**Kick-off: 12-tonne bottle jack**

Van and lorry drivers, small garages and machine fitters need a hand-pumped hydraulic bottle jack that one person can carry to the load. It sells on price, so cost counts on every piece. We plan 50,000 a year.

**What it must do**
- Lift 12 tonnes (117.7 kN), standing upright on concrete or firm ground.
- Go under jacking points 220 mm above the ground. These are flat pads or axle beams at least 40 mm across.
- Close an empty gap of up to 50 mm by hand, without pumping, and then lift the full load 100 mm.
- Need no more than 450 N at the handle, and no more than 120 strokes for that 100 mm.
- Keep the handle at least 25 mm off the floor, so that fingers are safe.
- Hold the load when pumping stops, and lower it under the user's control.
- Refuse to pump up more than 125% of the rating.
- Take 150% of the rating at full height without permanent set, with the load up to 2 mm off centre.

**Limits**
- Footprint without handle: 150 x 150 mm.
- Mass with handle, dry: 6 kg.
- No loose piece longer than 350 mm, to suit a vehicle's tool tray.
- Wet, muddy yards, -20 to 45 °C.
- EN 1494 applies.

**Making it**
We have the usual shops and suppliers of the lifting-gear trade: machining, presswork, foundries, forges, welding, heat treatment, plating, painting, plastics and rubber moulding, tube and bar stockists, and catalogue seals and fasteners.

# The design

**What 12 tonnes asks of one pair of hands**

Force and stroke count pull against each other. A small pump is light on the hand but slow, and a large one is the reverse. The height limit is just as tight: 50 mm of gap and 100 mm of lift must come out of a body under 220 mm. There are three load cases: rated load while pumping, the overload valve's pressure in the pump, and 150% standing on the raised jack.

**Closing the gap: a screw inside the ram**

One long ram, pulled up by hand and then pumped, would need 150 mm of stroke. My stack of base, piston, nut and saddle closes at 198 mm with a 122 mm stroke, so 150 mm would close at 226 mm. That is too tall. A lower saddle could bring it back under 220 mm, but pulling the ram up 50 mm would still mean sucking 80 ml of oil through the pump's small valves. A telescopic ram is shorter, but an inner piston inside a 45 mm bore can be only about 35 mm across, and needs 122 MPa.

I put an extension screw in a hollow ram instead. It gives 60 mm of travel at 4 mm a turn. Its lead angle is atan(4 / (π x 28)) = 2.6°, so it does not run back under load.

**Bore 45, with the oil round it**

The reservoir is a shell round the cylinder, which keeps the body compact and needs no pipes. Bore and oil compete for the same room:
- **Bore 45:** 117,700 N / 1,590 mm² = 74 MPa. The full stroke takes 194 ml. The space between the 54 mm cylinder and the shell's 73 mm inside is 1,895 mm², and over 120 mm it holds 227 ml.
- **Bore 50, same wall and shell:** the stroke takes 240 ml and the space holds 174 ml.
- **Bore 40:** 94 MPa, and with the pump below about 500 N at the hand.

The cylinder is 42CrMo4 tube with a 4.5 mm wall. Hoop stress at the bore is 74 x (54² + 45²) / (54² - 45²) = 410 MPa, against a yield of 750.

**An 11 mm pump, standing upright**

A horizontal pump with the same barrel would reach about 125 mm from the jack's axis, which makes the jack some 170 mm wide. Upright, beside the shell, it fits.

The plunger travels 17.2 mm in an 11 mm bore and sweeps 1.63 ml, which is 1.03 mm of lift. It carries 74 MPa x 95 mm² = 7.0 kN. The socket turns about a rivet 22 mm from the plunger's pin, and the hand sits 461 mm from that rivet. At an assumed 85% efficiency the hand gives 7,033 x 22 / 461 / 0.85 = 395 N. A 12 mm plunger needs 470 N. With the same travel, a 10 mm one needs 118 strokes before any loss to compressed oil.

Two links carry the rivet and rock on a lug of the base, so the plunger can run straight. The plunger's nose on the base ends delivery. The links' spacer, meeting the plunger, ends suction.

**Holding, refusing and letting down**

Two 5 mm balls on seats in the base serve as inlet and outlet valves. A 6 mm ball, clamped by the release screw, lets the oil back when the screw is turned out. The slotted end of the handle turns it.

The overload valve is a 3 mm ball on a 1.6 mm seat. Its spring has a rate of about 32 N/mm and is pressed 5.3 mm, so it gives 169 N, and 169 / 2.01 mm² = 84 MPa, or 114% of the rating. It watches the pump side only, so a load already raised stays on the outlet ball.

A 1 mm hole in the cylinder spills oil at about 120 mm of lift, before the piston reaches the top nut.

**The column that carries the load**

The ram is 39.9 mm outside and 30.5 mm inside. Its narrowest contact, under the saddle, is 380 mm²: 310 MPa at the rating and 465 at 150%, against 750. The screw has a 25.5 mm core, 230 MPa at the rating, and is hardened to 40 HRC. At full lift an iron guide bush on the piston and the nut's bore steady the ram over only 30 mm. That is the price of the low closed height.

The 150% load, 2 mm off centre, sets these sizes. A 32 mm ram with a 24 mm screw would weigh 0.4 kg less, but at 150% it bends once the load is more than about 0.3 mm off centre. Even at the rating, 2 mm off centre puts an estimated 1,015 MPa in that screw, close to its yield of about 1,100, and a column that bends can drop the load.

With ram and screw right out and 176,550 N free to sway, the 2 mm grow. I add the lean from 0.15 mm of play in the guides, then the bending of cylinder, ram and screw, in that order:
- **Screw, where it leaves the ram's thread:** 2 + 0.4 + 0.2 + 0.4 + 0.3 = 3.3 mm. Bending is 176,550 x 3.3 / 1,628 mm³ = 358 MPa and compression 346, together 704 against 1,100.
- **Ram, at the top nut:** 2 + 1.0 + 0.5 + 0.8 + 0.3 = 4.6 mm. Bending is 176,550 x 4.6 / 4,107 mm³ = 198 MPa and compression 340, together 538 against 750.
- **Cylinder, at its bore:** 4.8 mm gives 88 MPa along the tube. With 615 round it and 111 of oil pressure, that combines to 714 against 750. This holds for the plain tube only. The M54 thread at the foot leaves a 3.6 mm wall, which on its own would see 757 round it, so it leans on the base.

**Shapes that suit 50,000 a year**

- **Base:** ductile iron, sand cast solid. All passages are straight drillings, two of them closed with screwed plugs; draft runs from the underside.
- **Shell:** deep drawn from 1.5 mm DC01, with a 13 mm shoulder radius, and faced at both ends for its gaskets.
- **Top nut and extension screw:** drop forged, then turned. Both need thread run-outs.
- **Cylinder and ram:** from tube. The cylinder is honed; the ram is ground and hard chromed, with its thread only near the top so that the rest bores clear.
- **Pump barrel:** hexagon bar, with a 20° lead-in at both ends for the plunger's O-ring.
- **Plunger:** C45, cold headed with a wide eye for its pin, hardened, ground and chromed.
- **Socket, fork and links:** 3 mm S355 stampings. The socket is wrapped to fit the handle and welded to the fork, with no bought tube to notch.
- **Pins, rivet and ball holder:** cold headed. Small valve parts are turned.
- **Handle:** two tubes with a bayonet joint, since a single 520 mm bar would not fit the tray.

**What we buy**

Balls, O-rings, the polyurethane U-cup, back-up rings, the pump's copper washer, clips, cross pins, passage plugs, overload cap, strainer, stop washer and stop screw are all catalogue types.

**Building it from the base up**

1. Fit plugs, strainer and check balls to the base, then the overload and release valves.
2. Lay the copper washers, which also keep the check balls in, and screw in the cylinder.
3. Turn the extension screw into the ram, fit its stop from below, press in the piston, and add bush, back-up ring and cup.
4. Slide in the ram, then fit the shell and gaskets. Tighten the top nut until its roof seats on the cylinder's end. That fixes the gasket squeeze at 20% and presses the cylinder onto its washer.
5. Fit barrel and plunger, then the riveted lever with its pins and clips.
6. Fill, bleed, set the overload valve, cap it and test.

**Check against the brief**

- Rated load: 74 MPa by calculation; to be tested. On the ground it is 117,700 N over a 93 x 113 mm foot, or 11 MPa on average. Concrete bears that, but on bare earth the jack needs a strong board or plate under it, which isn't in the model. Firm ground therefore stays open: the brief must say whether users bring their own, or we size one and supply it.
- Jacking point at 220 mm: met, 198 mm closed. The 38 mm saddle fits a 40 mm pad.
- Gap 50 mm, then lift 100 mm: met, 60 mm and about 120 mm.
- Hand force 450 N: 395 N if the efficiency holds; to be tested.
- 120 strokes: 98 by volume, a few more with oil compression; to be tested, also at -20 °C. The thick ram leaves about 56 ml of air in the closed jack, which spreads to 181 ml over 100 mm of lift. That leaves 0.3 bar to feed the pump. The loss through strainer, passage and inlet valve in cold oil has yet to be worked out against it; if it is too great, the filler plug needs a vent.
- Handle 25 mm off the floor: 61 mm nominal, and an estimated 30 mm with all play taken up under full load; to be tested.
- Holding and controlled lowering: to be tested.
- Refusal by 125%: set for 114%; to be tested. The adjuster can be turned well past the limit, so each jack is set under load and the adjuster locked and capped.
- 150% at full height, 2 mm off centre: met by calculation for the screw, with 704 MPa against 1,100, and the ram, with 538 against 750. Not shown for the cylinder: its plain tube has 5% in hand, but its foot thread passes yield unless the base holds it in. That support must be worked out, or the tube made thicker or stronger there, before the test and release.
- Footprint 150 x 150 mm: met, about 120 x 133 mm.
- Mass 6 kg: estimated 5.8 kg; to be weighed.
- Loose pieces up to 350 mm: met, 280 and 290 mm.
- Weather and EN 1494: to be tested.
- Cost: not costed.

Two smaller points remain. The stop screw sits deep in the ram and needs a long key before the piston goes in. Cut edges on base, nut and screw are broken by 0.3 mm in the shop, by a note on the drawings; the model shows them sharp.

design.py (build123d, millimetres) builds the pieces and their assembly, and ends with product, the parts list, where each made piece names the folder of its shop programs. Its other words: bodies: what moves as one, the first standing still; joins: how the copies of a body hold; joints: a tree, each at 0 in the pose drawn; after: joints that move first; holds_by: the pair that keeps a setting, or hand, or load; stops: copies that meet at the end of a range; loops: pins that close a linkage; springs: their two ends; order: each copy with the way it comes from, and how far; show: about six seconds of the product at work; comes_out: pulls right out; beside: lies by the product; carries: the load of its use; yearly: how many are made in a year; spec: the ratings, loads, sizes and flows of such a product; turn: leaves its place by turning; lead: screwed in along its way; tolerances: datums, sizes and fits that matter, by piece. Part 1 of 2:

FILE: design.py
"""Hydraulic bottle jack, 12 tonnes: 74 MPa on a 45 bore, 1.0 of lift a stroke, 395 N on the handle, 0.23 litres of oil."""

from math import acos, asin, cos, degrees, pi, radians, sin, sqrt, tan

from build123d import *


CLOSED, STROKE, SCREW_TRAVEL, RATED = 198, 122, 60, 117700
LIFT, SCREW_OUT, SOCKET_TILT = 13.5, 20, 4

# Base
STOCK, DRAFT, BLEND = 2, 1.5, 3
PLATE_W, PLATE_L, PLATE_H, PLATE_R = 93, 113, 6, 8
RING_D, RING_H, SPIGOT_H = 85, 33, 35
RIB_ANGLE, RIB_SLOPE, RIB_R, RIB_START, RIB_Z, RIB_L = 38, 39, 2.2, 38, 23, 36
SIDE_BOSS_X, SIDE_BOSS_D, SIDE_BOSS_H, VALVE_BOSS_R, EDGE_R = -39, 16, 29.5, 11, 1.5
PUMP_X, PUMP_YAW, BOSS_D, BOSS_H, BOSS_SINK = 56, 5, 31, 39, 23
LUG_Y, LUG_T, LUG_R, LUG_CUTTER = 26, 5.8, 10, 6
FLOOR = 17  # under the cylinder and under the pump
GROOVE_IN, GROOVE_OUT, GROOVE_Z = 69.6, 76.4, 28  # seat of the shell
PAD_X, PASSAGE_Y, PASSAGE_Z, PASSAGE_D = 72, 4, 7.5, 5  # suction at -y, delivery at +y
OUTLET_X, SUCTION_X, PORT_D = 18.5, 31, 4
CHECK_BALL, CHECK_POCKET, CHECK_SEAT, SEAT_Z = 5, 6.2, 3.5, 11.5
RELEASE_Y, RELEASE_Z, RELEASE_TILT, RELEASE_PIN_ANGLE = -50.5, 20, 22, 43
RELEASE_BALL, RELEASE_SEAT, RELEASE_DEPTH, RELEASE_TAP_L = 6, 4, 25, 16.5
RELEASE_D, RELEASE_THREAD, RELEASE_OUT, RELEASE_BORE_L = 12, 10, 12, 8
DRAIN_Y, RETURN_Y = -17, -31  # cylinder to release valve, release valve to reservoir
RELIEF_X, RELIEF_Y, RELIEF_Z, RELIEF_DEPTH, RELIEF_RETURN = 26, 66, 10, 48.5, (25, 19)  # overload valve
RELIEF_BALL, RELIEF_SEAT, RELIEF_D, RELIEF_THREAD, RELIEF_BORE_L, RELIEF_TAP_L = 3, 1.6, 15, 14, 13.5, 22.5
JET_HEAD, JET_HEAD_H, JET_THREAD, JET_L, JET_POCKET, JET_POCKET_L = 9, 4, 6, 7.5, 3.3, 1.8  # its screwed-in seat
SPRING_WIRE, SPRING_D, SPRING_FITTED, SPRING_FREE, SPRING_COILS = 2, 11, 24, 29.3, 7  # opens at 114% of the rating
FINE, VALVE_PITCH, LEAD_IN = 1.5, 1, 1

# Cylinder, shell and top nut
BORE, FOOT_THREAD, TOP_THREAD, WASHER_T = 45, 54, 50, 1.5
SHELL_D, SHELL_T, SHOULDER_R, NECK_D, SHELL_TOP, SHELL_FACED = 76, 1.5, 13, 54.4, 168, 0.7
FILLER_D, FILLER_ANGLE = 8, 20
LOWER_GASKET_T, UPPER_GASKET_T, SQUEEZE = 3, 1.5, 0.2
FLANGE_D, FLANGE_H, NUT_AF, NUT_H, NUT_ANGLE = 61, 4.3, 50, 12.8, -10
SKIRT_D, SKIRT_L, NUT_GROOVE_Z, NUT_STOCK, VENT_D, VENT_Z = 54, 12, 3, 1.2, 2, -2.5
LABEL_ANGLE, LABEL_Z, LABEL_H, LABEL_T = 82, 56.5, 81, 0.2

# Ram and extension screw
RAM_D, RAM_PLAY, RAM_BORE, RAM_THREAD_L, RAM_LEAD_IN = 40, 0.1, 30.5, 38, 8
PISTON_H, PISTON_SPIGOT, PISTON_SPIGOT_L, PISTON_PRESS = 31, 31, 27, 0.03
CUP_BORE, CUP_Z, CUP_H, RING_BORE, RING_Z, BACKUP_H = 35, 3, 7, 37, 10.5, 2  # for a U-cup 45 x 35 x 7
GUIDE_H, GUIDE_PLAY = 12, 0.05
SADDLE_D, SADDLE_H, SADDLE_GROOVE, SADDLE_ANGLE = 38, 9, 2, -10
SCREW_D, PITCH, SCREW_ROOT, NUT_CREST, NUT_ROOT, GROOVE_TIP = 30, 4, 25.5, 26, 30.4, 1.45
SCREW_NECK, RUN_OUT = 29, 6

# Pump
BARREL_D, BARREL_AF, BARREL_CORNERS, BARREL_TOP, BARREL_HEX_H = 20, 22, 24, 72, 11
PLUNGER_D, PLUNGER_PLAY, PLUNGER_HEAD, PIN_Z = 11, 0.05, 8.5, 85.5
EYE_D, EYE_W, EYE_TOP_D, EYE_H, EYE_NECK = 18, 12, 10, 7, 9.5  # the plunger's head, widened round the pin between the cheeks
NOSE_D, NOSE_H = 9.2, 2  # the plunger's lower stop
PLUNGER_GROOVE, PLUNGER_GROOVE_Z, PLUNGER_GROOVE_W, PLUNGER_BACKUP_H = 8.1, 4.5, 3.7, 1.2  # for an O-ring 8 x 1.8 and its back-up ring
PIN_D, PIN_HOLE, RIVET_D, RIVET_HOLE, CLIP_WIRE, CLIP_ROOM, PIN_TAIL = 7, 7.2, 8, 8.2, 1.2, 1.3, 5.5
SOCKET_T, SOCKET_BORE, SOCKET_AXIS, SOCKET_FRONT, SOCKET_REAR, PIN_SPACING = 3, 22.5, 21.5, -27, 44, 22
WRAP, FLANK, FORK_FRONT, CHEEK_GAP, CHEEK_DEPTH, FORK_BEND_R = 138, 3, -30.5, 12.5, 9, 3
LINK_L, LINK_EYE, LINK_WAIST, LINK_BLEND, LINK_T, SPACER_D, SPACER_L = 65, 18, 11, 6, 3, 18, 6
HANDLE_D, HANDLE_WALL, HANDLE_L, HANDLE_SLOT, HANDLE_SLOT_L = 25, 5, 280, 5, 8
HANDLE_PLUG, HANDLE_PLUG_L, HANDLE_NECK, HANDLE_SPIGOT, HANDLE_SPIGOT_L = 22, 63, 21.6, 20.4, 50  # for the socket and for the extension
GRIP_D, GRIP_WALL, GRIP_L, BAYONET_Z, BAYONET_TURN = 25, 2, 290, 10, 6

# Sizes that follow from these
POINT = tan(radians(31))  # depth of a drill's point over its radius
TUBE_Z = FLOOR + WASHER_T
ROOF = FLOOR + PISTON_H + STROKE
TUBE_L = ROOF - TUBE_Z
SHELL_Z = GROOVE_Z + LOWER_GASKET_T * (1 - SQUEEZE)
SHELL_L = SHELL_TOP - SHELL_Z
SHELL_CROWN = SHELL_L + SHELL_FACED
NUT_Z = SHELL_TOP + UPPER_GASKET_T * (1 - SQUEEZE)
RAM_L = CLOSED - SADDLE_H - FLOOR - PISTON_H
SCREW_L = SCREW_TRAVEL + RAM_THREAD_L
BARREL_L = BARREL_TOP - TUBE_Z
PLUNGER_PIN, SHANK_D = PIN_Z - FLOOR, PLUNGER_D - PLUNGER_PLAY
HANDLE_UP = degrees(acos((SPACER_D + SHANK_D) / 2 / PIN_SPACING))  # where the spacer meets the plunger, after 17 of its stroke
CHEEK_X, LINK_X = CHEEK_GAP / 2 + SOCKET_T, SPACER_L / 2 + LINK_T
RIVET_Y, RIVET_Z = PIN_SPACING * cos(radians(SOCKET_TILT)), PIN_Z + PIN_SPACING * sin(radians(SOCKET_TILT))
LINK_LEAN = degrees(asin((LUG_Y - RIVET_Y) / LINK_L))
LUG_Z = RIVET_Z - LINK_L * cos(radians(LINK_LEAN))
LUG_FLOOR, LUG_CUT_Y = LUG_Z - LUG_R, LUG_Y - LINK_EYE / 2 + 0.3
FORK_TOP = SOCKET_AXIS + (SOCKET_BORE / 2 + SOCKET_T) * cos(radians(WRAP)) - FLANK * sin(radians(WRAP))


def seated(ball, hole):
    """How far a ball's centre stands off the edge of its seat."""
    return sqrt(ball**2 - hole**2) / 2


CHECK_Z = SEAT_Z + seated(CHECK_BALL, CHECK_SEAT)
RELEASE_BALL_AT = RELEASE_DEPTH - seated(RELEASE_BALL, RELEASE_SEAT)
RELEASE_CUP = RELEASE_BALL_AT - RELEASE_BALL / 2 / sin(radians(60))  # point of the 120 degree cup that holds the ball
RELEASE_TIP = RELEASE_CUP + 1.2
RELIEF_BALL_AT = RELIEF_DEPTH - seated(RELIEF_BALL, RELIEF_SEAT)
HOLDER_AT = RELIEF_BALL_AT - 5
ADJUSTER_AT = HOLDER_AT - SPRING_FITTED
JET_AT = RELIEF_DEPTH + JET_HEAD_H - JET_POCKET_L

PUMP = Pos(PUMP_X, 0, 0) * Rot(0, 0, PUMP_YAW)
RELEASE = Pos(0, RELEASE_Y, RELEASE_Z) * Rot(90 - RELEASE_TILT, 0, 0)
RELIEF = Pos(RELIEF_X, RELIEF_Y, RELIEF_Z) * Rot(-90, 0, 0)
FILLER = Pos(0, SHELL_D / 2 - SHOULDER_R, SHELL_CROWN - SHOULDER_R) * Rot(FILLER_ANGLE - 90, 0, 0) * Pos(0, 0, SHOULDER_R)
ACROSS = Rot(0, 90, 0)

# Holes in the base: the mouth, then each step as (diameter, depth, thread, its depth, its pitch)
PLUG_STEP = (6, 8, 1)
PASSAGES = {
    "Suction passage": (Pos(PAD_X, -PASSAGE_Y, PASSAGE_Z) * ACROSS, [(PASSAGE_D, PAD_X - SUCTION_X + 2, *PLUG_STEP)]),
    "Delivery passage": (Pos(PAD_X, PASSAGE_Y, PASSAGE_Z) * ACROSS, [(PASSAGE_D, PAD_X - OUTLET_X + 2, *PLUG_STEP)]),
    "Release valve": (RELEASE, [(RELEASE_D, RELEASE_BORE_L), (9, 20, RELEASE_THREAD, RELEASE_TAP_L, VALVE_PITCH), (7.5, RELEASE_DEPTH - (7.5 - RELEASE_SEAT) / 2 * POINT), (RELEASE_SEAT, 37)]),
    "Overload valve": (RELIEF, [(RELIEF_D, RELIEF_BORE_L), (13, JET_AT - (13 - JET_HEAD) / 2 * POINT, RELIEF_THREAD, RELIEF_TAP_L, VALVE_PITCH),
                                (JET_THREAD - VALVE_PITCH, RELIEF_Y - PASSAGE_Y, JET_THREAD, JET_AT + JET_L + 1.5, VALVE_PITCH)]),
    "Lug": (PUMP * Pos(LUG_T / 2, LUG_Y, LUG_Z) * ACROSS, [(PIN_HOLE, LUG_T + 1)]),
}
CHECK_STEPS = [(CHECK_POCKET, FLOOR - SEAT_Z - (CHECK_POCKET - CHECK_SEAT) / 2 * POINT), (CHECK_SEAT, FLOOR - PASSAGE_Z)]
PORTS = {
    "Inlet valve": (Pos(PUMP_X, -PASSAGE_Y, FLOOR), CHECK_STEPS),
    "Outlet valve": (Pos(OUTLET_X, PASSAGE_Y, FLOOR), CHECK_STEPS),
    "Pump outlet": (Pos(PUMP_X, PASSAGE_Y, FLOOR), [(CHECK_SEAT, FLOOR - PASSAGE_Z)]),
    "Cylinder drain": (Pos(0, DRAIN_Y, FLOOR), [(3, 11)]),
    "Release return": (Pos(0, RETURN_Y, SPIGOT_H), [(3, 21)]),
    "Suction port": (Pos(SUCTION_X, -PASSAGE_Y, SPIGOT_H), [(PORT_D, SPIGOT_H - PASSAGE_Z)]),
    "Overload return": (Pos(*RELIEF_RETURN, SPIGOT_H), [(3, 20.5)]),
}
BARREL_TAP_Z, FOOT_CORE, FOOT_RELIEF_Z, RELIEF_W = FLOOR + 2.5, FOOT_THREAD - 1.6, FLOOR + 0.5, 3.15


def turned(*profile, mode=Mode.ADD):
    """Revolves a profile of (diameter, z) points about Z."""
    with BuildSketch(Plane.XZ) as section:
        Polygon(*[(d / 2, z) for d, z in profile], align=None)
    revolve(section.sketch, Axis.Z, mode=mode)


def disc(d, z0, z1, mode=Mode.ADD):
    with Locations((0, 0, (z0 + z1) / 2)):
        Cylinder(d / 2, abs(z1 - z0), mode=mode)


def drilled(steps):
    """The room that drills and taps leave, from z = 0 downward."""
    with BuildPart() as hole:
        for d, depth, *tap in steps:
            turned((0, 1), (d, 1), (d, -depth), (0, -depth - d / 2 * POINT))
            if tap:
                disc(tap[0], 1, -tap[1])
            if d in (RELEASE_D, RELIEF_D):  # lead-in for the O-ring
                turned((0, 1), (d + 2 * LEAD_IN + 2, 1), (d, -LEAD_IN), (0, -LEAD_IN))
    return hole.part


def arch(r, height, slope):
    """A round top about (0, height), on flanks that spread toward the parting."""
    x, y = r * cos(radians(slope)), height + r * sin(radians(slope))
    foot = x + (y + STOCK) * tan(radians(slope))
    with BuildSketch() as outline:
        with BuildLine():
            Polyline((-x, y), (-foot, -STOCK), (foot, -STOCK), (x, y))
            ThreePointArc((x, y), (0, height + r), (-x, y))
        make_face()
    return outline.sketch


def thread_turn(root, crest):
    """One turn of a trapezoidal groove, from z = 0 upward."""
    past = crest + (0.6 if crest > root else -0.6)
    wide = GROOVE_TIP / 2 + abs(past - root) / 2 * tan(radians(15))
    with BuildPart() as groove:
        with BuildSketch(Plane.XZ):
            Polygon((root / 2, -GROOVE_TIP / 2), (past / 2, -wide), (past / 2, wide), (root / 2, GROOVE_TIP / 2), align=None)
        sweep(path=Edge.make_helix(PITCH, PITCH, root / 2), is_frenet=True)
    return groove.part


def ring(bore, outside, thickness):
    with BuildPart() as part:
        disc(outside, 0, thickness)
        disc(bore, 0, thickness, Mode.SUBTRACT)
    return part.part


def base_casting():
    """The base as poured, with stock underneath, on the spigot, on the pump boss and beside the lug."""
    parting = Plane.XY.offset(-STOCK)
    above = lambda edge: edge.center().Z > 0
    with BuildPart() as release_boss:
        with BuildSketch(Plane.XZ.offset(30)):
            add(arch(VALVE_BOSS_R, RELEASE_Z, 5))
        extrude(amount=30)
        split(bisect_by=Plane(RELEASE), keep=Keep.BOTTOM)
        fillet(faces().sort_by(Axis.Y)[0].edges().filter_by(above), EDGE_R)
    with BuildPart() as relief_boss:
        with BuildSketch(Plane.XZ.offset(-20)), Locations((RELIEF_X, 0)):
            add(arch(VALVE_BOSS_R, RELIEF_Z, 3))
        extrude(amount=-RELIEF_Y)
        split(bisect_by=Plane(RELIEF * Rot(DRAFT, 0, 0)), keep=Keep.BOTTOM)
        fillet(faces().sort_by(Axis.Y)[-1].edges().filter_by(above), EDGE_R)
    with BuildPart() as rib:
        with BuildSketch(Plane.XZ.offset(RIB_START)):
            add(arch(RIB_R, RIB_Z, 6))
        extrude(amount=RIB_L, dir=(0, -cos(radians(RIB_SLOPE)), -sin(radians(RIB_SLOPE))))
        split(bisect_by=parting)
    with BuildPart() as plate:
        with BuildSketch(parting):
            RectangleRounded(PLATE_W, PLATE_L, PLATE_R)
        extrude(amount=STOCK + PLATE_H, taper=DRAFT)
        fillet(edges().group_by(Axis.Z)[-1], EDGE_R)
    with BuildPart() as side_boss:
        with BuildSketch(parting), Locations((SIDE_BOSS_X, 0)):
            Circle(SIDE_BOSS_D / 2)
        extrude(amount=STOCK + SIDE_BOSS_H, taper=2)
        fillet(edges().sort_by(Axis.Z)[-1], 2)
    with BuildPart() as lug:
        with BuildSketch(parting), Locations((0, LUG_Y - 3)):
            Rectangle(LUG_T + 2 * STOCK, 26)
        extrude(amount=STOCK + LUG_Z + LUG_R, taper=1.1)
        fillet(edges().group_by(Axis.Z)[-1].sort_by(Axis.Y)[-1], 8)
        with BuildSketch(parting), Locations((-8.5, LUG_Y - 4)):
            Rectangle(17, 22)
        extrude(amount=STOCK + PLATE_H, taper=DRAFT)
    with BuildPart() as plug_pad:
        with BuildSketch(parting), Locations((PAD_X - 5.7, 0)):
            RectangleRounded(12, 20, 2)
        extrude(amount=STOCK + PASSAGE_Z + 6, taper=DRAFT)
        fillet(edges().group_by(Axis.Z)[-1], EDGE_R)
    with BuildPart() as over_ring:  # the sand round the spigot and the pump boss
        turned((GROOVE_IN + 2.6, RING_H), (2 * PLATE_L, RING_H), (2 * PLATE_L, BOSS_H), (GROOVE_IN + 2.2, BOSS_H))
        with Locations((PUMP_X, 0)):
            disc(BOSS_D - 2.2, RING_H, BOSS_H, Mode.SUBTRACT)
        fillet([wire.edge() for wire in faces().sort_by(Axis.Z)[0].inner_wires()], 2)

    with BuildPart() as casting:
        with BuildSketch(parting):
            Circle(RING_D / 2)
            Rectangle(PUMP_X, BOSS_D - 0.4, align=(Align.MIN, Align.CENTER))
            fillet(vertices().filter_by_position(Axis.X, 30, RING_D / 2 - 1), BLEND)
        extrude(amount=SPIGOT_H + 2 * STOCK, taper=DRAFT)
        ribs = [rib.part.rotate(Axis.Z, angle) for angle in (-RIB_ANGLE, RIB_ANGLE, 180 + RIB_ANGLE)]
        for feature in (release_boss.part, *ribs):
            add(feature)
            fillet(edges(Select.NEW).filter_by(above), BLEND)
        add(plate)
        fillet(edges(Select.NEW).filter_by_position(Axis.Z, PLATE_H - 0.01, PLATE_H + 0.01), 2)
        split(bisect_by=Plane(Pos(0, -PLATE_L / 2, -STOCK) * Rot(-90 - DRAFT, 0, 0)))  # the release boss runs out in the plate's edge
        for feature in (side_boss, relief_boss):
            add(feature)
            fillet(edges(Select.NEW).filter_by(above), 1.2)
        add(over_ring, mode=Mode.SUBTRACT)
        with BuildSketch(parting), Locations((PUMP_X, 0)):
            Circle(BOSS_D / 2)
        extrude(amount=BOSS_H + 2 * STOCK, taper=DRAFT)
        add([PUMP * lug.part, plug_pad.part])
    return casting.part


def make_base():
    with BuildPart() as base:
        add(base_casting())
        split(bisect_by=Plane.XY)
        turned((0, SPIGOT_H), (GROOVE_IN, SPIGOT_H), (GROOVE_IN, GROOVE_Z), (GROOVE_OUT, GROOVE_Z), (GROOVE_OUT, BOSS_H), (0, BOSS_H), mode=Mode.SUBTRACT)
        disc(FOOT_CORE, FLOOR, SPIGOT_H, Mode.SUBTRACT)
        disc(FOOT_THREAD, FOOT_RELIEF_Z, SPIGOT_H, Mode.SUBTRACT)  # M54 x 1.5
        disc(FOOT_THREAD + 0.3, FOOT_RELIEF_Z, FOOT_RELIEF_Z + RELIEF_W, Mode.SUBTRACT)
        with Locations((PUMP_X, 0)):
            disc(BOSS_D, BOSS_H, BOSS_H + STOCK, Mode.SUBTRACT)
            disc(BARREL_D - FINE, FLOOR, BOSS_H, Mode.SUBTRACT)
            disc(BARREL_D, BARREL_TAP_Z, BOSS_H, Mode.SUBTRACT)  # M20 x 1.5
        with Locations((PUMP_X, 0, BOSS_H - BOSS_SINK / 4)):
            Cone(0, BOSS_SINK / 2, BOSS_SINK / 2, mode=Mode.SUBTRACT)
        with BuildSketch(Plane(PUMP).offset(LUG_FLOOR)), GridLocations(LUG_T + LUG_CUTTER, 0, 2, 1):  # sides of the lug
            SlotCenterPoint((0, LUG_Y + LUG_R), (0, LUG_CUT_Y), LUG_CUTTER)
        extrude(amount=3 * LUG_R, mode=Mode.SUBTRACT)
        add([mouth * drilled(steps) for mouth, steps in (PASSAGES | PORTS).values()], mode=Mode.SUBTRACT)
    return base.part


CYLINDER_FOOT = [(49, 0), (FOOT_THREAD - 2.2, 0.5), (FOOT_THREAD, 1.6)]
CYLINDER_HEEL = [(46.5, 0), (BORE, 0.5)]  # with the foot it leaves a narrow land, which bites the washer
CYLINDER_TOP = [(TOP_THREAD - 2, TUBE_L), (TOP_THREAD - 2, TUBE_L - RELIEF_W), (TOP_THREAD, TUBE_L - RELIEF_W - 1), (TOP_THREAD, TUBE_L - 15), (FOOT_THREAD, TUBE_L - 17)]
CYLINDER_MOUTH = [(BORE + 1, TUBE_L), (BORE, TUBE_L - 2)]
FOOT_THREAD_L, TOP_THREAD_L, BREATHER_D, BREATHER_Z = 18, 13.5, 1.5, TUBE_L - 2.2
BYPASS_D, BYPASS_Z, DISH_R, DISH_DEPTH = 1, STROKE + CUP_Z - WASHER_T - 0.5, 3, 0.3
DISH = Pos(BORE / 2 + DISH_DEPTH - DISH_R, 0, BYPASS_Z)


def make_cylinder():  # it stands in oil, and is left bare
    """The bypass spills the oil at full lift; its mouth lies in a shallow dish, so that the U-cup passes no sharp edge."""
    with BuildPart() as cylinder:
        turned(*CYLINDER_FOOT, *CYLINDER_TOP[::-1], *CYLINDER_MOUTH, *CYLINDER_HEEL[::-1])
        for d, z in ((BYPASS_D, BYPASS_Z), (BREATHER_D, BREATHER_Z)):  # the breather opens into the nut's thread relief
            with BuildSketch(Plane.YZ), Locations((0, z)):
                Circle(d / 2)
            extrude(amount=BORE, mode=Mode.SUBTRACT)
        with Locations(DISH):
            Sphere(DISH_R, rotation=(0, 0, 180), mode=Mode.SUBTRACT)
    return cylinder.part


def shell_cup(d, r, z0, z1):
    with BuildPart() as cup:
        disc(d, z0, z1)
        fillet(edges().sort_by(Axis.Z)[-1], r)
    return cup.part


def make_shell():
    with BuildPart() as shell:
        add(shell_cup(SHELL_D, SHOULDER_R, 0, SHELL_CROWN))
        add(shell_cup(SHELL_D - 2 * SHELL_T, SHOULDER_R - SHELL_T, 0, SHELL_CROWN - SHELL_T), mode=Mode.SUBTRACT)
        disc(NECK_D, 0, SHELL_CROWN, Mode.SUBTRACT)
        split(bisect_by=Plane.XY.offset(SHELL_L), keep=Keep.BOTTOM)
        with BuildSketch(Plane(FILLER)):
            Circle(FILLER_D / 2)
        extrude(amount=5, both=True, mode=Mode.SUBTRACT)
    return shell.part

def nut_forging():
    flange, skirt, end = FLANGE_D + 2 * NUT_STOCK, SKIRT_D + 2 * NUT_STOCK, -SKIRT_L - NUT_STOCK
    with BuildPart() as forging:
        turned((0, end), (skirt, end), (skirt + 2.2, -NUT_STOCK), (flange, -NUT_STOCK), (flange + 0.6, FLANGE_H / 2), (flange, FLANGE_H), (0, FLANGE_H))
        with BuildSketch(Plane.XY.offset(FLANGE_H)):
            RegularPolygon(NUT_AF / 2, 6, major_radius=False)
            fillet(vertices(), 3)
        extrude(amount=NUT_H + NUT_STOCK - FLANGE_H, taper=4)
        fillet(faces().filter_by(Plane.XY).sort_by(Axis.Z)[-2].inner_wires()[0].edges(), 2)
    return forging.part


NUT_ROOF, NUT_CORE, NUT_GROOVE_D = ROOF - NUT_Z, TOP_THREAD - 1.6, RAM_D + 3.9
NUT_RELIEF_Z = NUT_ROOF - RELIEF_W

NUT_SKIRT = [(SKIRT_D - 1, -SKIRT_L), (SKIRT_D, 0.5 - SKIRT_L), (SKIRT_D, 0), (FLANGE_D - 1, 0), (FLANGE_D, 0.5), (FLANGE_D, FLANGE_H + 0.6)]
NUT_CROWN = [(NUT_AF - 4, NUT_H), (NUT_AF + 10, NUT_H - 2.5)]


def make_top_nut():
    """Its roof seats on the cylinder's end, with the gaskets squeezed by a fifth. Tightened to 300 Nm, it also drives the cylinder onto its washer."""
    with BuildPart() as nut:
        add(nut_forging())
        turned((0, -SKIRT_L), *NUT_SKIRT, *NUT_CROWN[::-1], (0, NUT_H), mode=Mode.INTERSECT)
        disc(NUT_CORE, -SKIRT_L, NUT_ROOF, Mode.SUBTRACT)
        disc(TOP_THREAD, -SKIRT_L, NUT_RELIEF_Z, Mode.SUBTRACT)  # M50 x 1.5
        disc(TOP_THREAD + 0.3, NUT_RELIEF_Z, NUT_RELIEF_Z + RELIEF_W, Mode.SUBTRACT)
        turned((0, NUT_ROOF), (RAM_D + 1, NUT_ROOF), (RAM_D, NUT_ROOF + 0.5), (RAM_D, NUT_H), (0, NUT_H), mode=Mode.SUBTRACT)
        disc(NUT_GROOVE_D, NUT_GROOVE_Z, NUT_GROOVE_Z + RELIEF_W, Mode.SUBTRACT)  # for an O-ring 39.5 x 2.5
        with BuildSketch(Plane.YZ), Locations((0, VENT_Z)):  # vents the room over the piston to the reservoir
            Circle(VENT_D / 2)
        extrude(amount=SKIRT_D, mode=Mode.SUBTRACT)
    return nut.part


def make_ram():
    outside = RAM_D - RAM_PLAY
    with BuildPart() as ram:
        turned((PISTON_SPIGOT + 1, 0), (outside, 0), (outside, RAM_L - 1.2), (outside - 1, RAM_L), (RAM_BORE, RAM_L), (RAM_BORE, RAM_L - RAM_LEAD_IN),
               (NUT_CREST, RAM_L - RAM_LEAD_IN), (NUT_CREST, RAM_L - RAM_THREAD_L), (RAM_BORE, RAM_L - RAM_THREAD_L),
               (RAM_BORE, PISTON_SPIGOT_L + 1), (PISTON_SPIGOT, PISTON_SPIGOT_L + 1), (PISTON_SPIGOT, 0.5))
        groove = thread_turn(NUT_ROOT, NUT_CREST)
        for turn in range(RAM_THREAD_L // PITCH):
            add(Pos(0, 0, RAM_L - RUN_OUT - PITCH / 2 - turn * PITCH) * groove, mode=Mode.SUBTRACT)
    return ram.part


GUIDE_TOP, GUIDE_SEAT = RING_Z + BACKUP_H + GUIDE_H, RING_BORE - GUIDE_PLAY
PISTON_FOOT = [(27, 0), (28, 0.5), (28, 1), (GUIDE_SEAT - 1.6, 1), (GUIDE_SEAT, 2), (GUIDE_SEAT, GUIDE_TOP), (BORE - 0.3, GUIDE_TOP), (BORE - 0.3, PISTON_H)]
PISTON_TOP = [(PISTON_SPIGOT - 1, PISTON_H + PISTON_SPIGOT_L), (PISTON_SPIGOT + PISTON_PRESS, PISTON_H + PISTON_SPIGOT_L - 1.5), (PISTON_SPIGOT + PISTON_PRESS, PISTON_H)]


def make_piston():  # pressed into the ram with retaining compound; it stands in oil, and is left bare
    with BuildPart() as piston:
        turned((0, 0), *PISTON_FOOT, *PISTON_TOP[::-1], (0, PISTON_H + PISTON_SPIGOT_L))
        add(Pos(0, 0, CUP_Z) * ring(CUP_BORE, BORE, RING_Z - CUP_Z), mode=Mode.SUBTRACT)
    return piston.part


SCREW_SHANK = [(SCREW_ROOT - 0.5, -SCREW_L), (SCREW_D, 2.5 - SCREW_L), (SCREW_D, -RUN_OUT - 1), (SCREW_NECK, -RUN_OUT), (SCREW_NECK, 0), (SADDLE_D - 0.4, 0), (SADDLE_D, 0.2)]
SADDLE = [(SADDLE_D - 2, SADDLE_H), (SADDLE_D, SADDLE_H - 1)]
STOP_HOLE, STOP_WASHER_T = (8.5, 21, 10, 17), 2.5  # M10


def make_extension_screw():
    with BuildPart() as screw:
        turned((0, -SCREW_L), *SCREW_SHANK, *SADDLE[::-1], (0, SADDLE_H))
        for plane in (Plane.XZ, Plane.YZ):
            with BuildSketch(plane), Locations((0, SADDLE_H + 3 - SADDLE_GROOVE)):
                Circle(3)
            extrude(amount=SADDLE_D, both=True, mode=Mode.SUBTRACT)
        add(Pos(0, 0, -SCREW_L) * Rot(180, 0, 0) * drilled([STOP_HOLE]), mode=Mode.SUBTRACT)
        groove = thread_turn(SCREW_ROOT, SCREW_D)
        for turn in range(1, (SCREW_L - RUN_OUT) // PITCH + 2):
            add(Pos(0, 0, -RUN_OUT - turn * PITCH) * groove, mode=Mode.SUBTRACT)
    return screw.part


BARREL_NOSE = 5.5  # plain, to clear the tap's lead
BARREL_BODY = [(17.4, 0), (18, 0.3), (18, BARREL_NOSE), (BARREL_D, BARREL_NOSE + 1), (BARREL_D, BARREL_L - BARREL_HEX_H), (BARREL_AF - 0.4, BARREL_L - BARREL_HEX_H), (BARREL_CORNERS, BARREL_L - BARREL_HEX_H + 1)]
BARREL_HEAD = [(BARREL_AF - 0.4, BARREL_L), (BARREL_CORNERS, BARREL_L - 1)]
MOUTH_L, MOUTH_ANGLE, MOUTH_R = 1.5, 20, 0.3  # ISO 3601-2 lead-in at both ends: the O-ring goes in at the top, and passes the foot while the barrel is loose
MOUTH_D = PLUNGER_D + 2 * MOUTH_L * tan(radians(MOUTH_ANGLE))
BARREL_BORE = [(MOUTH_D, BARREL_L), (PLUNGER_D, BARREL_L - MOUTH_L), (PLUNGER_D, MOUTH_L), (MOUTH_D, 0)]
BARREL_RELIEF_D, BARREL_RELIEF_Z, BARREL_RELIEF_W = 18, 20, 2.65


def make_pump_barrel():
    with BuildPart() as barrel:
        with BuildSketch(Plane.XZ):
            Polygon(*[(d / 2, z) for d, z in (*BARREL_BODY, *BARREL_HEAD[::-1], *BARREL_BORE)], align=None)
            fillet(vertices().filter_by_position(Axis.X, 0, MOUTH_D / 2 + MOUTH_R), MOUTH_R)
        revolve(axis=Axis.Z)
        add(Pos(0, 0, BARREL_RELIEF_Z) * ring(BARREL_RELIEF_D, BARREL_AF, BARREL_RELIEF_W), mode=Mode.SUBTRACT)
        with BuildSketch():
            RegularPolygon(BARREL_AF / 2, 6, major_radius=False)
        extrude(amount=BARREL_L, mode=Mode.INTERSECT)
    return barrel.part


PLUNGER_L, SHANK_L = PLUNGER_PIN + PLUNGER_HEAD, PLUNGER_PIN - EYE_NECK
PLUNGER_FOOT = [(NOSE_D - 0.4, 0), (NOSE_D, 0.2), (NOSE_D, NOSE_H), (SHANK_D - 0.6, NOSE_H), (SHANK_D, NOSE_H + 0.5)]
PLUNGER_EYE = [(EYE_D, PLUNGER_PIN - EYE_H / 2), (EYE_D, PLUNGER_PIN + EYE_H / 2), (EYE_TOP_D, PLUNGER_L), (0, PLUNGER_L)]  # tapered to pass under the handle


def make_plunger():
    """Sealed at its tip, it sweeps the whole bore; its nose lands on the base at the end of delivery."""
    with BuildPart() as plunger:
        turned((0, 0), *PLUNGER_FOOT, (SHANK_D, SHANK_L), *PLUNGER_EYE)
        Box(EYE_W, 2 * EYE_D, 2 * PLUNGER_L, mode=Mode.INTERSECT)
        add(Pos(0, 0, PLUNGER_GROOVE_Z) * ring(PLUNGER_GROOVE, PLUNGER_D, PLUNGER_GROOVE_W), mode=Mode.SUBTRACT)
        with Locations(Plane.YZ * Pos(0, PLUNGER_PIN)):
            Hole(PIN_HOLE / 2)
    return plunger.part


def make_socket():
    """Wrapped round the handle; both edges are MIG welded to the fork from end to end."""
    with BuildPart() as socket:
        with BuildSketch(Plane.XZ.offset(-SOCKET_FRONT)):
            with BuildLine():
                wrap = CenterArc((0, SOCKET_AXIS), (SOCKET_BORE + SOCKET_T) / 2, 90, -WRAP)
                PolarLine(wrap @ 1, FLANK, -WRAP)
            trace(line_width=SOCKET_T)
        extrude(amount=SOCKET_FRONT - SOCKET_REAR)
        mirror(about=Plane.YZ)
    return socket.part


def make_fork():
    """Carries the pins; its closed nose keeps the socket's mouth from spreading."""
    x, y = (CHEEK_GAP + SOCKET_T) / 2, FORK_FRONT + SOCKET_T / 2
    with BuildPart() as fork:
        with BuildSketch(Plane.XY.offset(-CHEEK_DEPTH)):
            with BuildLine():
                FilletPolyline((-x, SOCKET_REAR), (-x, y), (x, y), (x, SOCKET_REAR), radius=FORK_BEND_R + SOCKET_T / 2)
            trace(line_width=SOCKET_T)
        extrude(amount=CHEEK_DEPTH + FORK_TOP)
        fillet(edges().group_by(Axis.Z)[0].group_by(Axis.Y)[-1], CHEEK_DEPTH)
        with Locations(Plane.YZ):
            Hole(PIN_HOLE / 2)
        with Locations(Plane.YZ * Pos(PIN_SPACING, 0)):
            Hole(RIVET_HOLE / 2)
    return fork.part


def make_link():  # flat, and waisted to pass the barrel's hexagon
    with BuildPart() as link:
        with BuildSketch():
            Rectangle(LINK_WAIST, LINK_L, align=(Align.CENTER, Align.MIN))
            with Locations((0, 0), (0, LINK_L)):
                Circle(LINK_EYE / 2)
            fillet(vertices().filter_by_position(Axis.Y, 1, LINK_L - 1), LINK_BLEND)
            Circle(PIN_HOLE / 2, mode=Mode.SUBTRACT)
            with Locations((0, LINK_L)):
                Circle(RIVET_HOLE / 2, mode=Mode.SUBTRACT)
        extrude(amount=LINK_T)
    return link.part


CLIP_HOLE = 1.5


def flat_head(d):
    return [(d, 0), (1.5 * d, 0), (1.5 * d, 1.4), (1.5 * d - 2, 2.2), (0, 2.2)]


def pin_profile(grip):
    end = -grip - PIN_TAIL
    return [(0, end), (PIN_D - 1.2, end), (PIN_D, end + 0.8), *flat_head(PIN_D)]


def clevis_pin(grip):
    with BuildPart() as pin:
        turned(*pin_profile(grip))
        with Locations(Plane.YZ * Pos(0, -grip - CLIP_ROOM)):
            Hole(CLIP_HOLE / 2)
    return pin.part


def make_pivot_pin():
    return clevis_pin(2 * CHEEK_X)


def make_lug_pin():
    return clevis_pin(2 * LINK_X)


def make_rivet():  # set to a stop, so that the links stay free
    with BuildPart() as rivet:
        turned(*flat_head(RIVET_D), *[(d, -2 * CHEEK_X - z) for d, z in flat_head(RIVET_D)[::-1]])
    return rivet.part


RELEASE_SHOULDER, RELEASE_NECK, RELEASE_THREAD_END = 0.5 - RELEASE_BORE_L, 8.6, -15
RELEASE_STEM = [(5.6, -RELEASE_TIP), (6.2, 0.3 - RELEASE_TIP), (6.2, RELEASE_THREAD_END), (RELEASE_NECK, RELEASE_THREAD_END), (RELEASE_THREAD, RELEASE_THREAD_END + 0.7),
                (RELEASE_THREAD, RELEASE_SHOULDER), (RELEASE_D - 0.7, RELEASE_SHOULDER), (RELEASE_D - 0.1, RELEASE_SHOULDER + 0.6)]
RELEASE_HEAD = [(RELEASE_D - 2.1, RELEASE_OUT), (RELEASE_D - 0.1, RELEASE_OUT - 1)]
STEM_GROOVE_W, STEM_GROOVE_DEPTH, RELEASE_GROOVE_Z = 2.15, 1.2, -6.2  # for O-rings of 1.5 cord
CROSS_PIN_D, CROSS_PIN_L, CROSS_PIN_Z, CROSS_PIN_HOLE = 4, 22, 7.5, 3.97  # ISO 2338, pressed in


def make_release_screw():
    with BuildPart() as screw:
        turned((0, -RELEASE_CUP), (2 * (RELEASE_TIP - RELEASE_CUP) * tan(radians(60)), -RELEASE_TIP), *RELEASE_STEM, *RELEASE_HEAD[::-1], (0, RELEASE_OUT))
        add(Pos(0, 0, RELEASE_GROOVE_Z) * ring(RELEASE_D - 2 * STEM_GROOVE_DEPTH, RELEASE_D, STEM_GROOVE_W), mode=Mode.SUBTRACT)
        add(Pos(0, 0, RELEASE_SHOULDER - STEM_GROOVE_W) * ring(RELEASE_NECK, RELEASE_D, STEM_GROOVE_W), mode=Mode.SUBTRACT)
        with Locations(Plane.YZ * Pos(0, CROSS_PIN_Z)):
            Hole(CROSS_PIN_HOLE / 2)
    return screw.part


ADJUSTER_L, ADJUSTER_HEAD, ADJUSTER_NECK, ADJUSTER_GROOVE_Z, SLOT_W, SLOT_DEPTH = 13.5, 6.2, 12.6, -5, 1.5, 1.5
ADJUSTER_STEM = [(ADJUSTER_NECK, -ADJUSTER_L), (RELIEF_THREAD, 0.7 - ADJUSTER_L), (RELIEF_THREAD, -ADJUSTER_HEAD), (RELIEF_D - 0.1, 0.5 - ADJUSTER_HEAD)]


def make_adjuster():  # set in the load frame, within 1.5 turns out and 2.5 in, and fixed with thread lock
    with BuildPart() as adjuster:
        turned((0, -ADJUSTER_L), *ADJUSTER_STEM, (RELIEF_D - 0.1, 0), (0, 0))
        add(Pos(0, 0, ADJUSTER_GROOVE_Z) * ring(RELIEF_D - 2 * STEM_GROOVE_DEPTH, RELIEF_D, STEM_GROOVE_W), mode=Mode.SUBTRACT)
        add(Pos(0, 0, -ADJUSTER_HEAD - STEM_GROOVE_W) * ring(ADJUSTER_NECK, RELIEF_D, STEM_GROOVE_W), mode=Mode.SUBTRACT)
        Box(RELIEF_D, SLOT_W, 2 * SLOT_DEPTH, mode=Mode.SUBTRACT)
    return adjuster.part


JET_NECK, JET_NECK_L = 4.6, 1.6
JET_STEM = [(JET_NECK, -JET_L), (JET_THREAD, 0.7 - JET_L), (JET_THREAD, 0), (JET_HEAD, 0)]


def make_overload_seat():  # screwed in with sealant until its head bites the bore's cone; the pocket holds the ball in place
    with BuildPart() as seat:
        turned((RELIEF_SEAT, -JET_L), *JET_STEM, (JET_HEAD, JET_HEAD_H), (RELIEF_SEAT, JET_HEAD_H))
        add(Pos(0, 0, -JET_NECK_L) * ring(JET_NECK, JET_HEAD, JET_NECK_L), mode=Mode.SUBTRACT)
        disc(JET_POCKET, JET_HEAD_H - JET_POCKET_L, JET_HEAD_H, Mode.SUBTRACT)
        with Locations((0, 0, JET_HEAD_H)):
            Box(JET_HEAD + 1, SLOT_W, 2 * SLOT_DEPTH, mode=Mode.SUBTRACT)
    return seat.part


def make_overload_cap():  # keeps the setting from being changed
    with BuildPart() as cap:
        turned((0, -3.5), (RELIEF_D - 0.4, -3.5), (RELIEF_D + 0.08, -3), (RELIEF_D + 0.08, 0), (18, 0), (18, 1), (13, 1), (13, -2.5), (0, -2.5))
    return cap.part


HOLDER_DIMPLE = RELIEF_BALL / sqrt(2) - (RELIEF_BALL_AT - HOLDER_AT)
HOLDER_PROFILE = [(0, HOLDER_DIMPLE), (2.4, HOLDER_DIMPLE - 1.2), (5.5, HOLDER_DIMPLE - 1.2), (11.8, -1.5), (11.8, 0), (6.5, 0), (6.5, 6.5), (5.5, 7), (0, 7)]


def make_ball_holder():
    with BuildPart() as holder:
        turned(*HOLDER_PROFILE)
    return holder.part


CYLINDER_WASHER = (38, FOOT_CORE - 0.8, WASHER_T)
LOWER_GASKET, UPPER_GASKET = (GROOVE_IN + 0.2, SHELL_D + 0.2, LOWER_GASKET_T), (SKIRT_D, SKIRT_D + 6.2, UPPER_GASKET_T)


def make_cylinder_washer():  # also keeps the outlet ball in
    return ring(*CYLINDER_WASHER)


def make_lower_gasket():
    return ring(*LOWER_GASKET)


def make_upper_gasket():
    return ring(*UPPER_GASKET)


def make_spacer():  # also ends the suction stroke, against the plunger
    return ring(RIVET_HOLE, SPACER_D, SPACER_L)


def make_filler_plug():
    with BuildPart() as plug:
        turned((0, -6), (7, -6), (10.5, -3.2), (10.5, -2.4), (FILLER_D + 1, -2.4), (FILLER_D + 1, 0), (13, 0), (13, 1.5), (10, 3), (0, 3))
    return plug.part


def make_label():
    with BuildPart() as label:
        with BuildSketch(Plane.XZ):
            with Locations((SHELL_D / 2, 0)):
                Rectangle(LABEL_T, LABEL_H, align=Align.MIN)
        revolve(axis=Axis.Z, revolution_arc=LABEL_ANGLE)
    return label.part


HANDLE_FOOT = [(HANDLE_PLUG - 1, 0), (HANDLE_PLUG, 1), (HANDLE_PLUG, HANDLE_PLUG_L - 5), (HANDLE_NECK, HANDLE_PLUG_L - 4), (HANDLE_NECK, HANDLE_PLUG_L - 1), (HANDLE_D, HANDLE_PLUG_L + 2)]
HANDLE_END = [(HANDLE_SPIGOT - 1, HANDLE_L), (HANDLE_SPIGOT, HANDLE_L - 1), (HANDLE_SPIGOT, HANDLE_L - HANDLE_SPIGOT_L), (HANDLE_D, HANDLE_L - HANDLE_SPIGOT_L)]


HANDLE_PIN_Z = HANDLE_L - HANDLE_SPIGOT_L + BAYONET_Z


def make_handle():
    """Its shoulder and neck keep the load off the socket's two rims. Its slotted plug also turns the release screw."""
    bore = HANDLE_D - 2 * HANDLE_WALL
    with BuildPart() as handle:
        turned((bore, 0), *HANDLE_FOOT, *HANDLE_END[::-1], (bore, HANDLE_L))
        with BuildSketch(Plane.YZ):
            SlotOverall(2 * HANDLE_SLOT_L, HANDLE_SLOT, rotation=90)
        extrude(amount=HANDLE_D, both=True, mode=Mode.SUBTRACT)
        with Locations(Plane.YZ * Pos(0, HANDLE_PIN_Z)):
            Hole(CROSS_PIN_HOLE / 2)
    return handle.part


def make_handle_extension():  # its bayonet slot takes the handle's pin
    with BuildPart() as extension:
        add(ring(GRIP_D - 2 * GRIP_WALL, GRIP_D, GRIP_L))
        with BuildSketch(Plane.YZ):
            SlotCenterToCenter(2 * BAYONET_Z, HANDLE_SLOT, rotation=90)
            with Locations((BAYONET_TURN / 2, BAYONET_Z)):
                SlotCenterToCenter(BAYONET_TURN, HANDLE_SLOT)
        extrude(amount=GRIP_D, mode=Mode.SUBTRACT)
    return extension.part


def make_overload_spring():
    return ring(SPRING_D - 2 * SPRING_WIRE, SPRING_D, SPRING_FITTED)


def make_piston_backup_ring():
    return ring(RING_BORE, BORE - 0.05, BACKUP_H)


GUIDE_D = BORE - GUIDE_PLAY
GUIDE_SKIN = [(GUIDE_D - 0.6, GUIDE_H), (GUIDE_D, GUIDE_H - 0.5), (GUIDE_D, 0)]
GUIDE_BORE = [(RING_BORE + 1, GUIDE_H), (RING_BORE, GUIDE_H - 0.5), (RING_BORE, 0)]


def make_guide_bush():  # with the top nut it takes the ram's side load; it stands in oil, and is left bare
    with BuildPart() as bush:
        turned(*GUIDE_SKIN[::-1], *GUIDE_BORE)
    return bush.part


def make_stop_washer():  # ends the screw's travel under the ram's thread
    return ring(10.5, SCREW_D, STOP_WASHER_T)


def make_pump_washer():  # also keeps the inlet ball in
    return ring(10, 18, WASHER_T)


def make_plunger_backup_ring():
    with BuildPart() as split_ring:
        add(ring(PLUNGER_GROOVE, SHANK_D, PLUNGER_BACKUP_H))
        Box(PLUNGER_D, 0.1, 6, rotation=(60, 0, 0), align=(Align.MIN, Align.CENTER, Align.CENTER), mode=Mode.SUBTRACT)  # scarf cut
    return split_ring.part


def make_strainer():
    with BuildPart() as strainer:
        turned((3.4, -9), (PORT_D + 0.08, -9), (PORT_D + 0.08, 0), (5.5, 0), (5.5, 1), (3.4, 1))
    return strainer.part


def make_u_cup_seal():
    with BuildPart() as cup:
        turned((CUP_BORE - 0.8, 0), (CUP_BORE + 2.4, 0), (CUP_BORE + 5, 3.5), (BORE - 2.4, 0), (BORE + 0.8, 0), (BORE, 4), (BORE, CUP_H), (CUP_BORE, CUP_H), (CUP_BORE, 4))
    return cup.part


def make_spring_clip():
    with BuildPart() as clip:
        with BuildLine() as wire:
            leg = Line((10.8, 0), (-8.2, 0))
            eye = JernArc(leg @ 1, leg % 1, 2.2, -180)
            Spline(eye @ 1, (-4.6, 3), (0, (PIN_D + CLIP_WIRE) / 2 - 0.1), (5, 2.2), (9.5, 3.5), tangents=(eye % 1, (1, 0.5)))
        with BuildSketch(Plane(leg @ 0, z_dir=leg % 0)):
            Circle(CLIP_WIRE / 2)
        sweep(path=wire.line)
    return clip.part


def make_o_ring(bore, cord):
    with BuildPart() as o_ring:
        Torus((bore + cord) / 2, cord / 2)
    return o_ring.part


def make_ball(d):
    with BuildPart() as ball:
        Sphere(d / 2)
    return ball.part

def make_socket_screw(d, length, head=0, head_h=0):
    with BuildPart() as screw:
        disc(d, 0, -length)
        chamfer(edges().sort_by(Axis.Z)[0], 0.6)
        if head:
            disc(head, 0, head_h)
        with BuildSketch(Plane.XY.offset(head_h)):
            RegularPolygon(d * (0.375 if head else 0.25), 6, major_radius=False)
        extrude(amount=-0.4 * d, mode=Mode.SUBTRACT)
    return screw.part


def make_cross_pin():
    with BuildPart() as pin:
        disc(CROSS_PIN_D, 0, CROSS_PIN_L)
        chamfer(edges().filter_by(GeomType.CIRCLE), 0.4)
    return pin.part


PISTON = Pos(0, 0, FLOOR + LIFT)
SCREW = Pos(0, 0, CLOSED - SADDLE_H + LIFT + SCREW_OUT) * Rot(0, 0, SADDLE_ANGLE)

SCREW_FOOT = SCREW * Pos(0, 0, -SCREW_L - STOP_WASHER_T)
PLUNGER = PUMP * Pos(0, 0, FLOOR)
SOCKET = PUMP * Pos(0, 0, PIN_Z) * Rot(SOCKET_TILT, 0, 0)
LINKS = PUMP * Pos(0, LUG_Y, LUG_Z) * Rot(LINK_LEAN, 0, 0)
PIVOT_PIN, LUG_PIN = PUMP * Pos(CHEEK_X, 0, PIN_Z) * ACROSS, PUMP * Pos(LINK_X, LUG_Y, LUG_Z) * ACROSS
RIVET = PUMP * Pos(0, RIVET_Y, RIVET_Z) * ACROSS
CHECK_BALLS = [Pos(PUMP_X, -PASSAGE_Y, CHECK_Z), Pos(OUTLET_X, PASSAGE_Y, CHECK_Z)]
RELEASE_SCREW = RELEASE * Rot(0, 0, -RELEASE_PIN_ANGLE)
ADJUSTER = RELIEF * Pos(0, 0, ADJUSTER_L - ADJUSTER_AT)
LYING = Rot(-90, 0, 0) * Rot(0, 0, -90)
HANDLE = Pos(-14, 80, HANDLE_D / 2) * LYING

if __name__ == "__main__":
    link, clip, check_ball, plug, pin = make_link(), make_spring_clip(), make_ball(CHECK_BALL), make_socket_screw(6, 6), make_cross_pin()
    assembly = Compound(children=[
        make_base(),  # Base-1
        *[Pos(PAD_X - 0.5, y, PASSAGE_Z) * ACROSS * plug for y in (-PASSAGE_Y, PASSAGE_Y)],  # Passage plug
        Pos(SUCTION_X, -PASSAGE_Y, SPIGOT_H) * make_strainer(),  # Strainer-1
        *[place * check_ball for place in CHECK_BALLS],  # Check ball
        RELEASE * Pos(0, 0, -RELEASE_BALL_AT) * make_ball(RELEASE_BALL),  # Release ball-1
        RELEASE_SCREW * make_release_screw(),  # Release screw-1
        RELEASE * Pos(0, 0, RELEASE_GROOVE_Z + STEM_GROOVE_W / 2) * make_o_ring(9.5, 1.5),  # Release O-ring-1
        RELEASE_SCREW * Pos(-CROSS_PIN_L / 2, 0, CROSS_PIN_Z) * ACROSS * pin,  # Cross pin-1
        RELIEF * Pos(0, 0, -JET_AT) * make_overload_seat(),  # Overload seat-1
        RELIEF * Pos(0, 0, -RELIEF_BALL_AT) * make_ball(RELIEF_BALL),  # Overload ball-1
        RELIEF * Pos(0, 0, -HOLDER_AT) * make_ball_holder(),  # Ball holder-1
        RELIEF * Pos(0, 0, -HOLDER_AT) * make_overload_spring(),  # Overload spring-1
        ADJUSTER * make_adjuster(),  # Adjuster-1
        ADJUSTER * Pos(0, 0, ADJUSTER_GROOVE_Z + STEM_GROOVE_W / 2) * make_o_ring(12.5, 1.5),  # Adjuster O-ring-1
        RELIEF * Pos(0, 0, 0.25) * make_overload_cap(),  # Overload cap-1
        Pos(0, 0, FLOOR) * make_cylinder_washer(),  # Cylinder washer-1
        Pos(0, 0, TUBE_Z) * make_cylinder(),  # Cylinder-1
        Pos(0, 0, GROOVE_Z) * make_lower_gasket(),  # Lower gasket-1
        Pos(0, 0, SHELL_Z) * make_shell(),  # Shell-1
        Pos(0, 0, NUT_Z - UPPER_GASKET_T) * make_upper_gasket(),  # Upper gasket-1
        Pos(0, 0, NUT_Z) * Rot(0, 0, NUT_ANGLE) * make_top_nut(),  # Top nut-1
        Pos(0, 0, NUT_Z + NUT_GROOVE_Z + RELIEF_W / 2) * make_o_ring(39.5, 2.5),  # Ram O-ring-1
        Pos(0, 0, SHELL_Z) * FILLER * make_filler_plug(),  # Filler plug-1
        Pos(0, 0, LABEL_Z) * Rot(0, 0, -90 - LABEL_ANGLE / 2) * make_label(),  # Label-1
        PISTON * make_piston(),  # Piston-1
        PISTON * Pos(0, 0, RING_Z - CUP_H) * make_u_cup_seal(),  # U-cup seal-1
        PISTON * Pos(0, 0, RING_Z) * make_piston_backup_ring(),  # Piston back-up ring-1
        PISTON * Pos(0, 0, RING_Z + BACKUP_H) * make_guide_bush(),  # Guide bush-1
        PISTON * Pos(0, 0, PISTON_H) * Rot(0, 0, SADDLE_ANGLE) * make_ram(),  # Ram-1
        SCREW * make_extension_screw(),  # Extension screw-1
        SCREW_FOOT * make_stop_washer(),  # Stop washer-1
        SCREW_FOOT * Rot(180, 0, 0) * make_socket_screw(10, 16, 16, 10),  # Stop screw-1
        PLUNGER * make_pump_washer(),  # Pump washer-1
        PUMP * Pos(0, 0, TUBE_Z) * make_pump_barrel(),  # Pump barrel-1
        PLUNGER * make_plunger(),  # Plunger-1
        PLUNGER * Pos(0, 0, PLUNGER_GROOVE_Z + 1.3) * make_o_ring(8, 1.8),  # Plunger O-ring-1
        PLUNGER * Pos(0, 0, PLUNGER_GROOVE_Z + PLUNGER_GROOVE_W - PLUNGER_BACKUP_H) * make_plunger_backup_ring(),  # Plunger back-up ring-1
        SOCKET * make_socket(),  # Socket-1
        SOCKET * make_fork(),  # Fork-1
        *[LINKS * Plane.YZ.offset(x).location * link for x in (SPACER_L / 2, -LINK_X)],  # Link
        RIVET * Pos(0, 0, -SPACER_L / 2) * make_spacer(),  # Spacer-1
        RIVET * Pos(0, 0, CHEEK_X) * make_rivet(),  # Rivet-1
        PIVOT_PIN * make_pivot_pin(),  # Pivot pin-1
        LUG_PIN * make_lug_pin(),  # Lug pin-1
        *[place * Pos(0, 0, -2 * x - CLIP_ROOM) * clip for place, x in ((PIVOT_PIN, CHEEK_X), (LUG_PIN, LINK_X))],  # Spring clip
        HANDLE * make_handle(),  # Handle-1
        HANDLE * Pos(0.3 - HANDLE_SPIGOT / 2, 0, HANDLE_PIN_Z) * ACROSS * pin,  # Cross pin-2
        Pos(14, 80, GRIP_D / 2) * LYING * make_handle_extension(),  # Handle extension-1
    ])


def at(place, z=0):
    return list((place * Pos(0, 0, z)).position)


def way(place):
    return list(Plane(place).z_dir)


def thread(male, d, pitch, z0, z1, place=Pos()):
    return {"male": male, "d": d, "pitch": pitch, "from": at(place, z0), "to": at(place, z1)}


def made(folder, material, finish, **more):
    return {"folder": folder, "material": material, "finish": finish, **more}


def bought(name, material, finish, **more):
    return {"bought": name, "material": material, "finish": finish, **more}


def put(*copies, way=(0, 0, 1), travel=40):
    return {"put": list(copies), "from": list(way), "travel": travel}


RED, RUBBER, ALLOY = "#d8141c paint", "black rubber", "alloy steel 42CrMo4"  # bar and tube come quenched and tempered, yield 750 MPa
UP, DOWN, SIDE, OTHER_SIDE = (0, 0, 1), (0, 0, -1), way(PUMP * ACROSS), way(PUMP * Rot(0, -90, 0))
BAR, PLUNGER_FORCE = round(10 * RATED / (pi * BORE**2 / 4)), round(RATED * (PLUNGER_D / BORE) ** 2)
RESERVOIR, PUMP_ROOM, RAM_ROOM = (0, -32, 60), (PUMP_X, PASSAGE_Y, FLOOR - 3), (0, 0, FLOOR + 5)
SWING, MID_STROKE = SOCKET_TILT + HANDLE_UP, {"pump": 25}
TURNS_IN, TURNS_OUT = -SCREW_OUT / PITCH * 360, (SCREW_TRAVEL - SCREW_OUT) / PITCH * 360
CHECK_LIFT, CHECK_OPEN = FLOOR - CHECK_Z - CHECK_BALL / 2 + 0.1, 1.2

product = {
    "name": "Hydraulic bottle jack, 12 tonnes",
    "yearly": 50000,
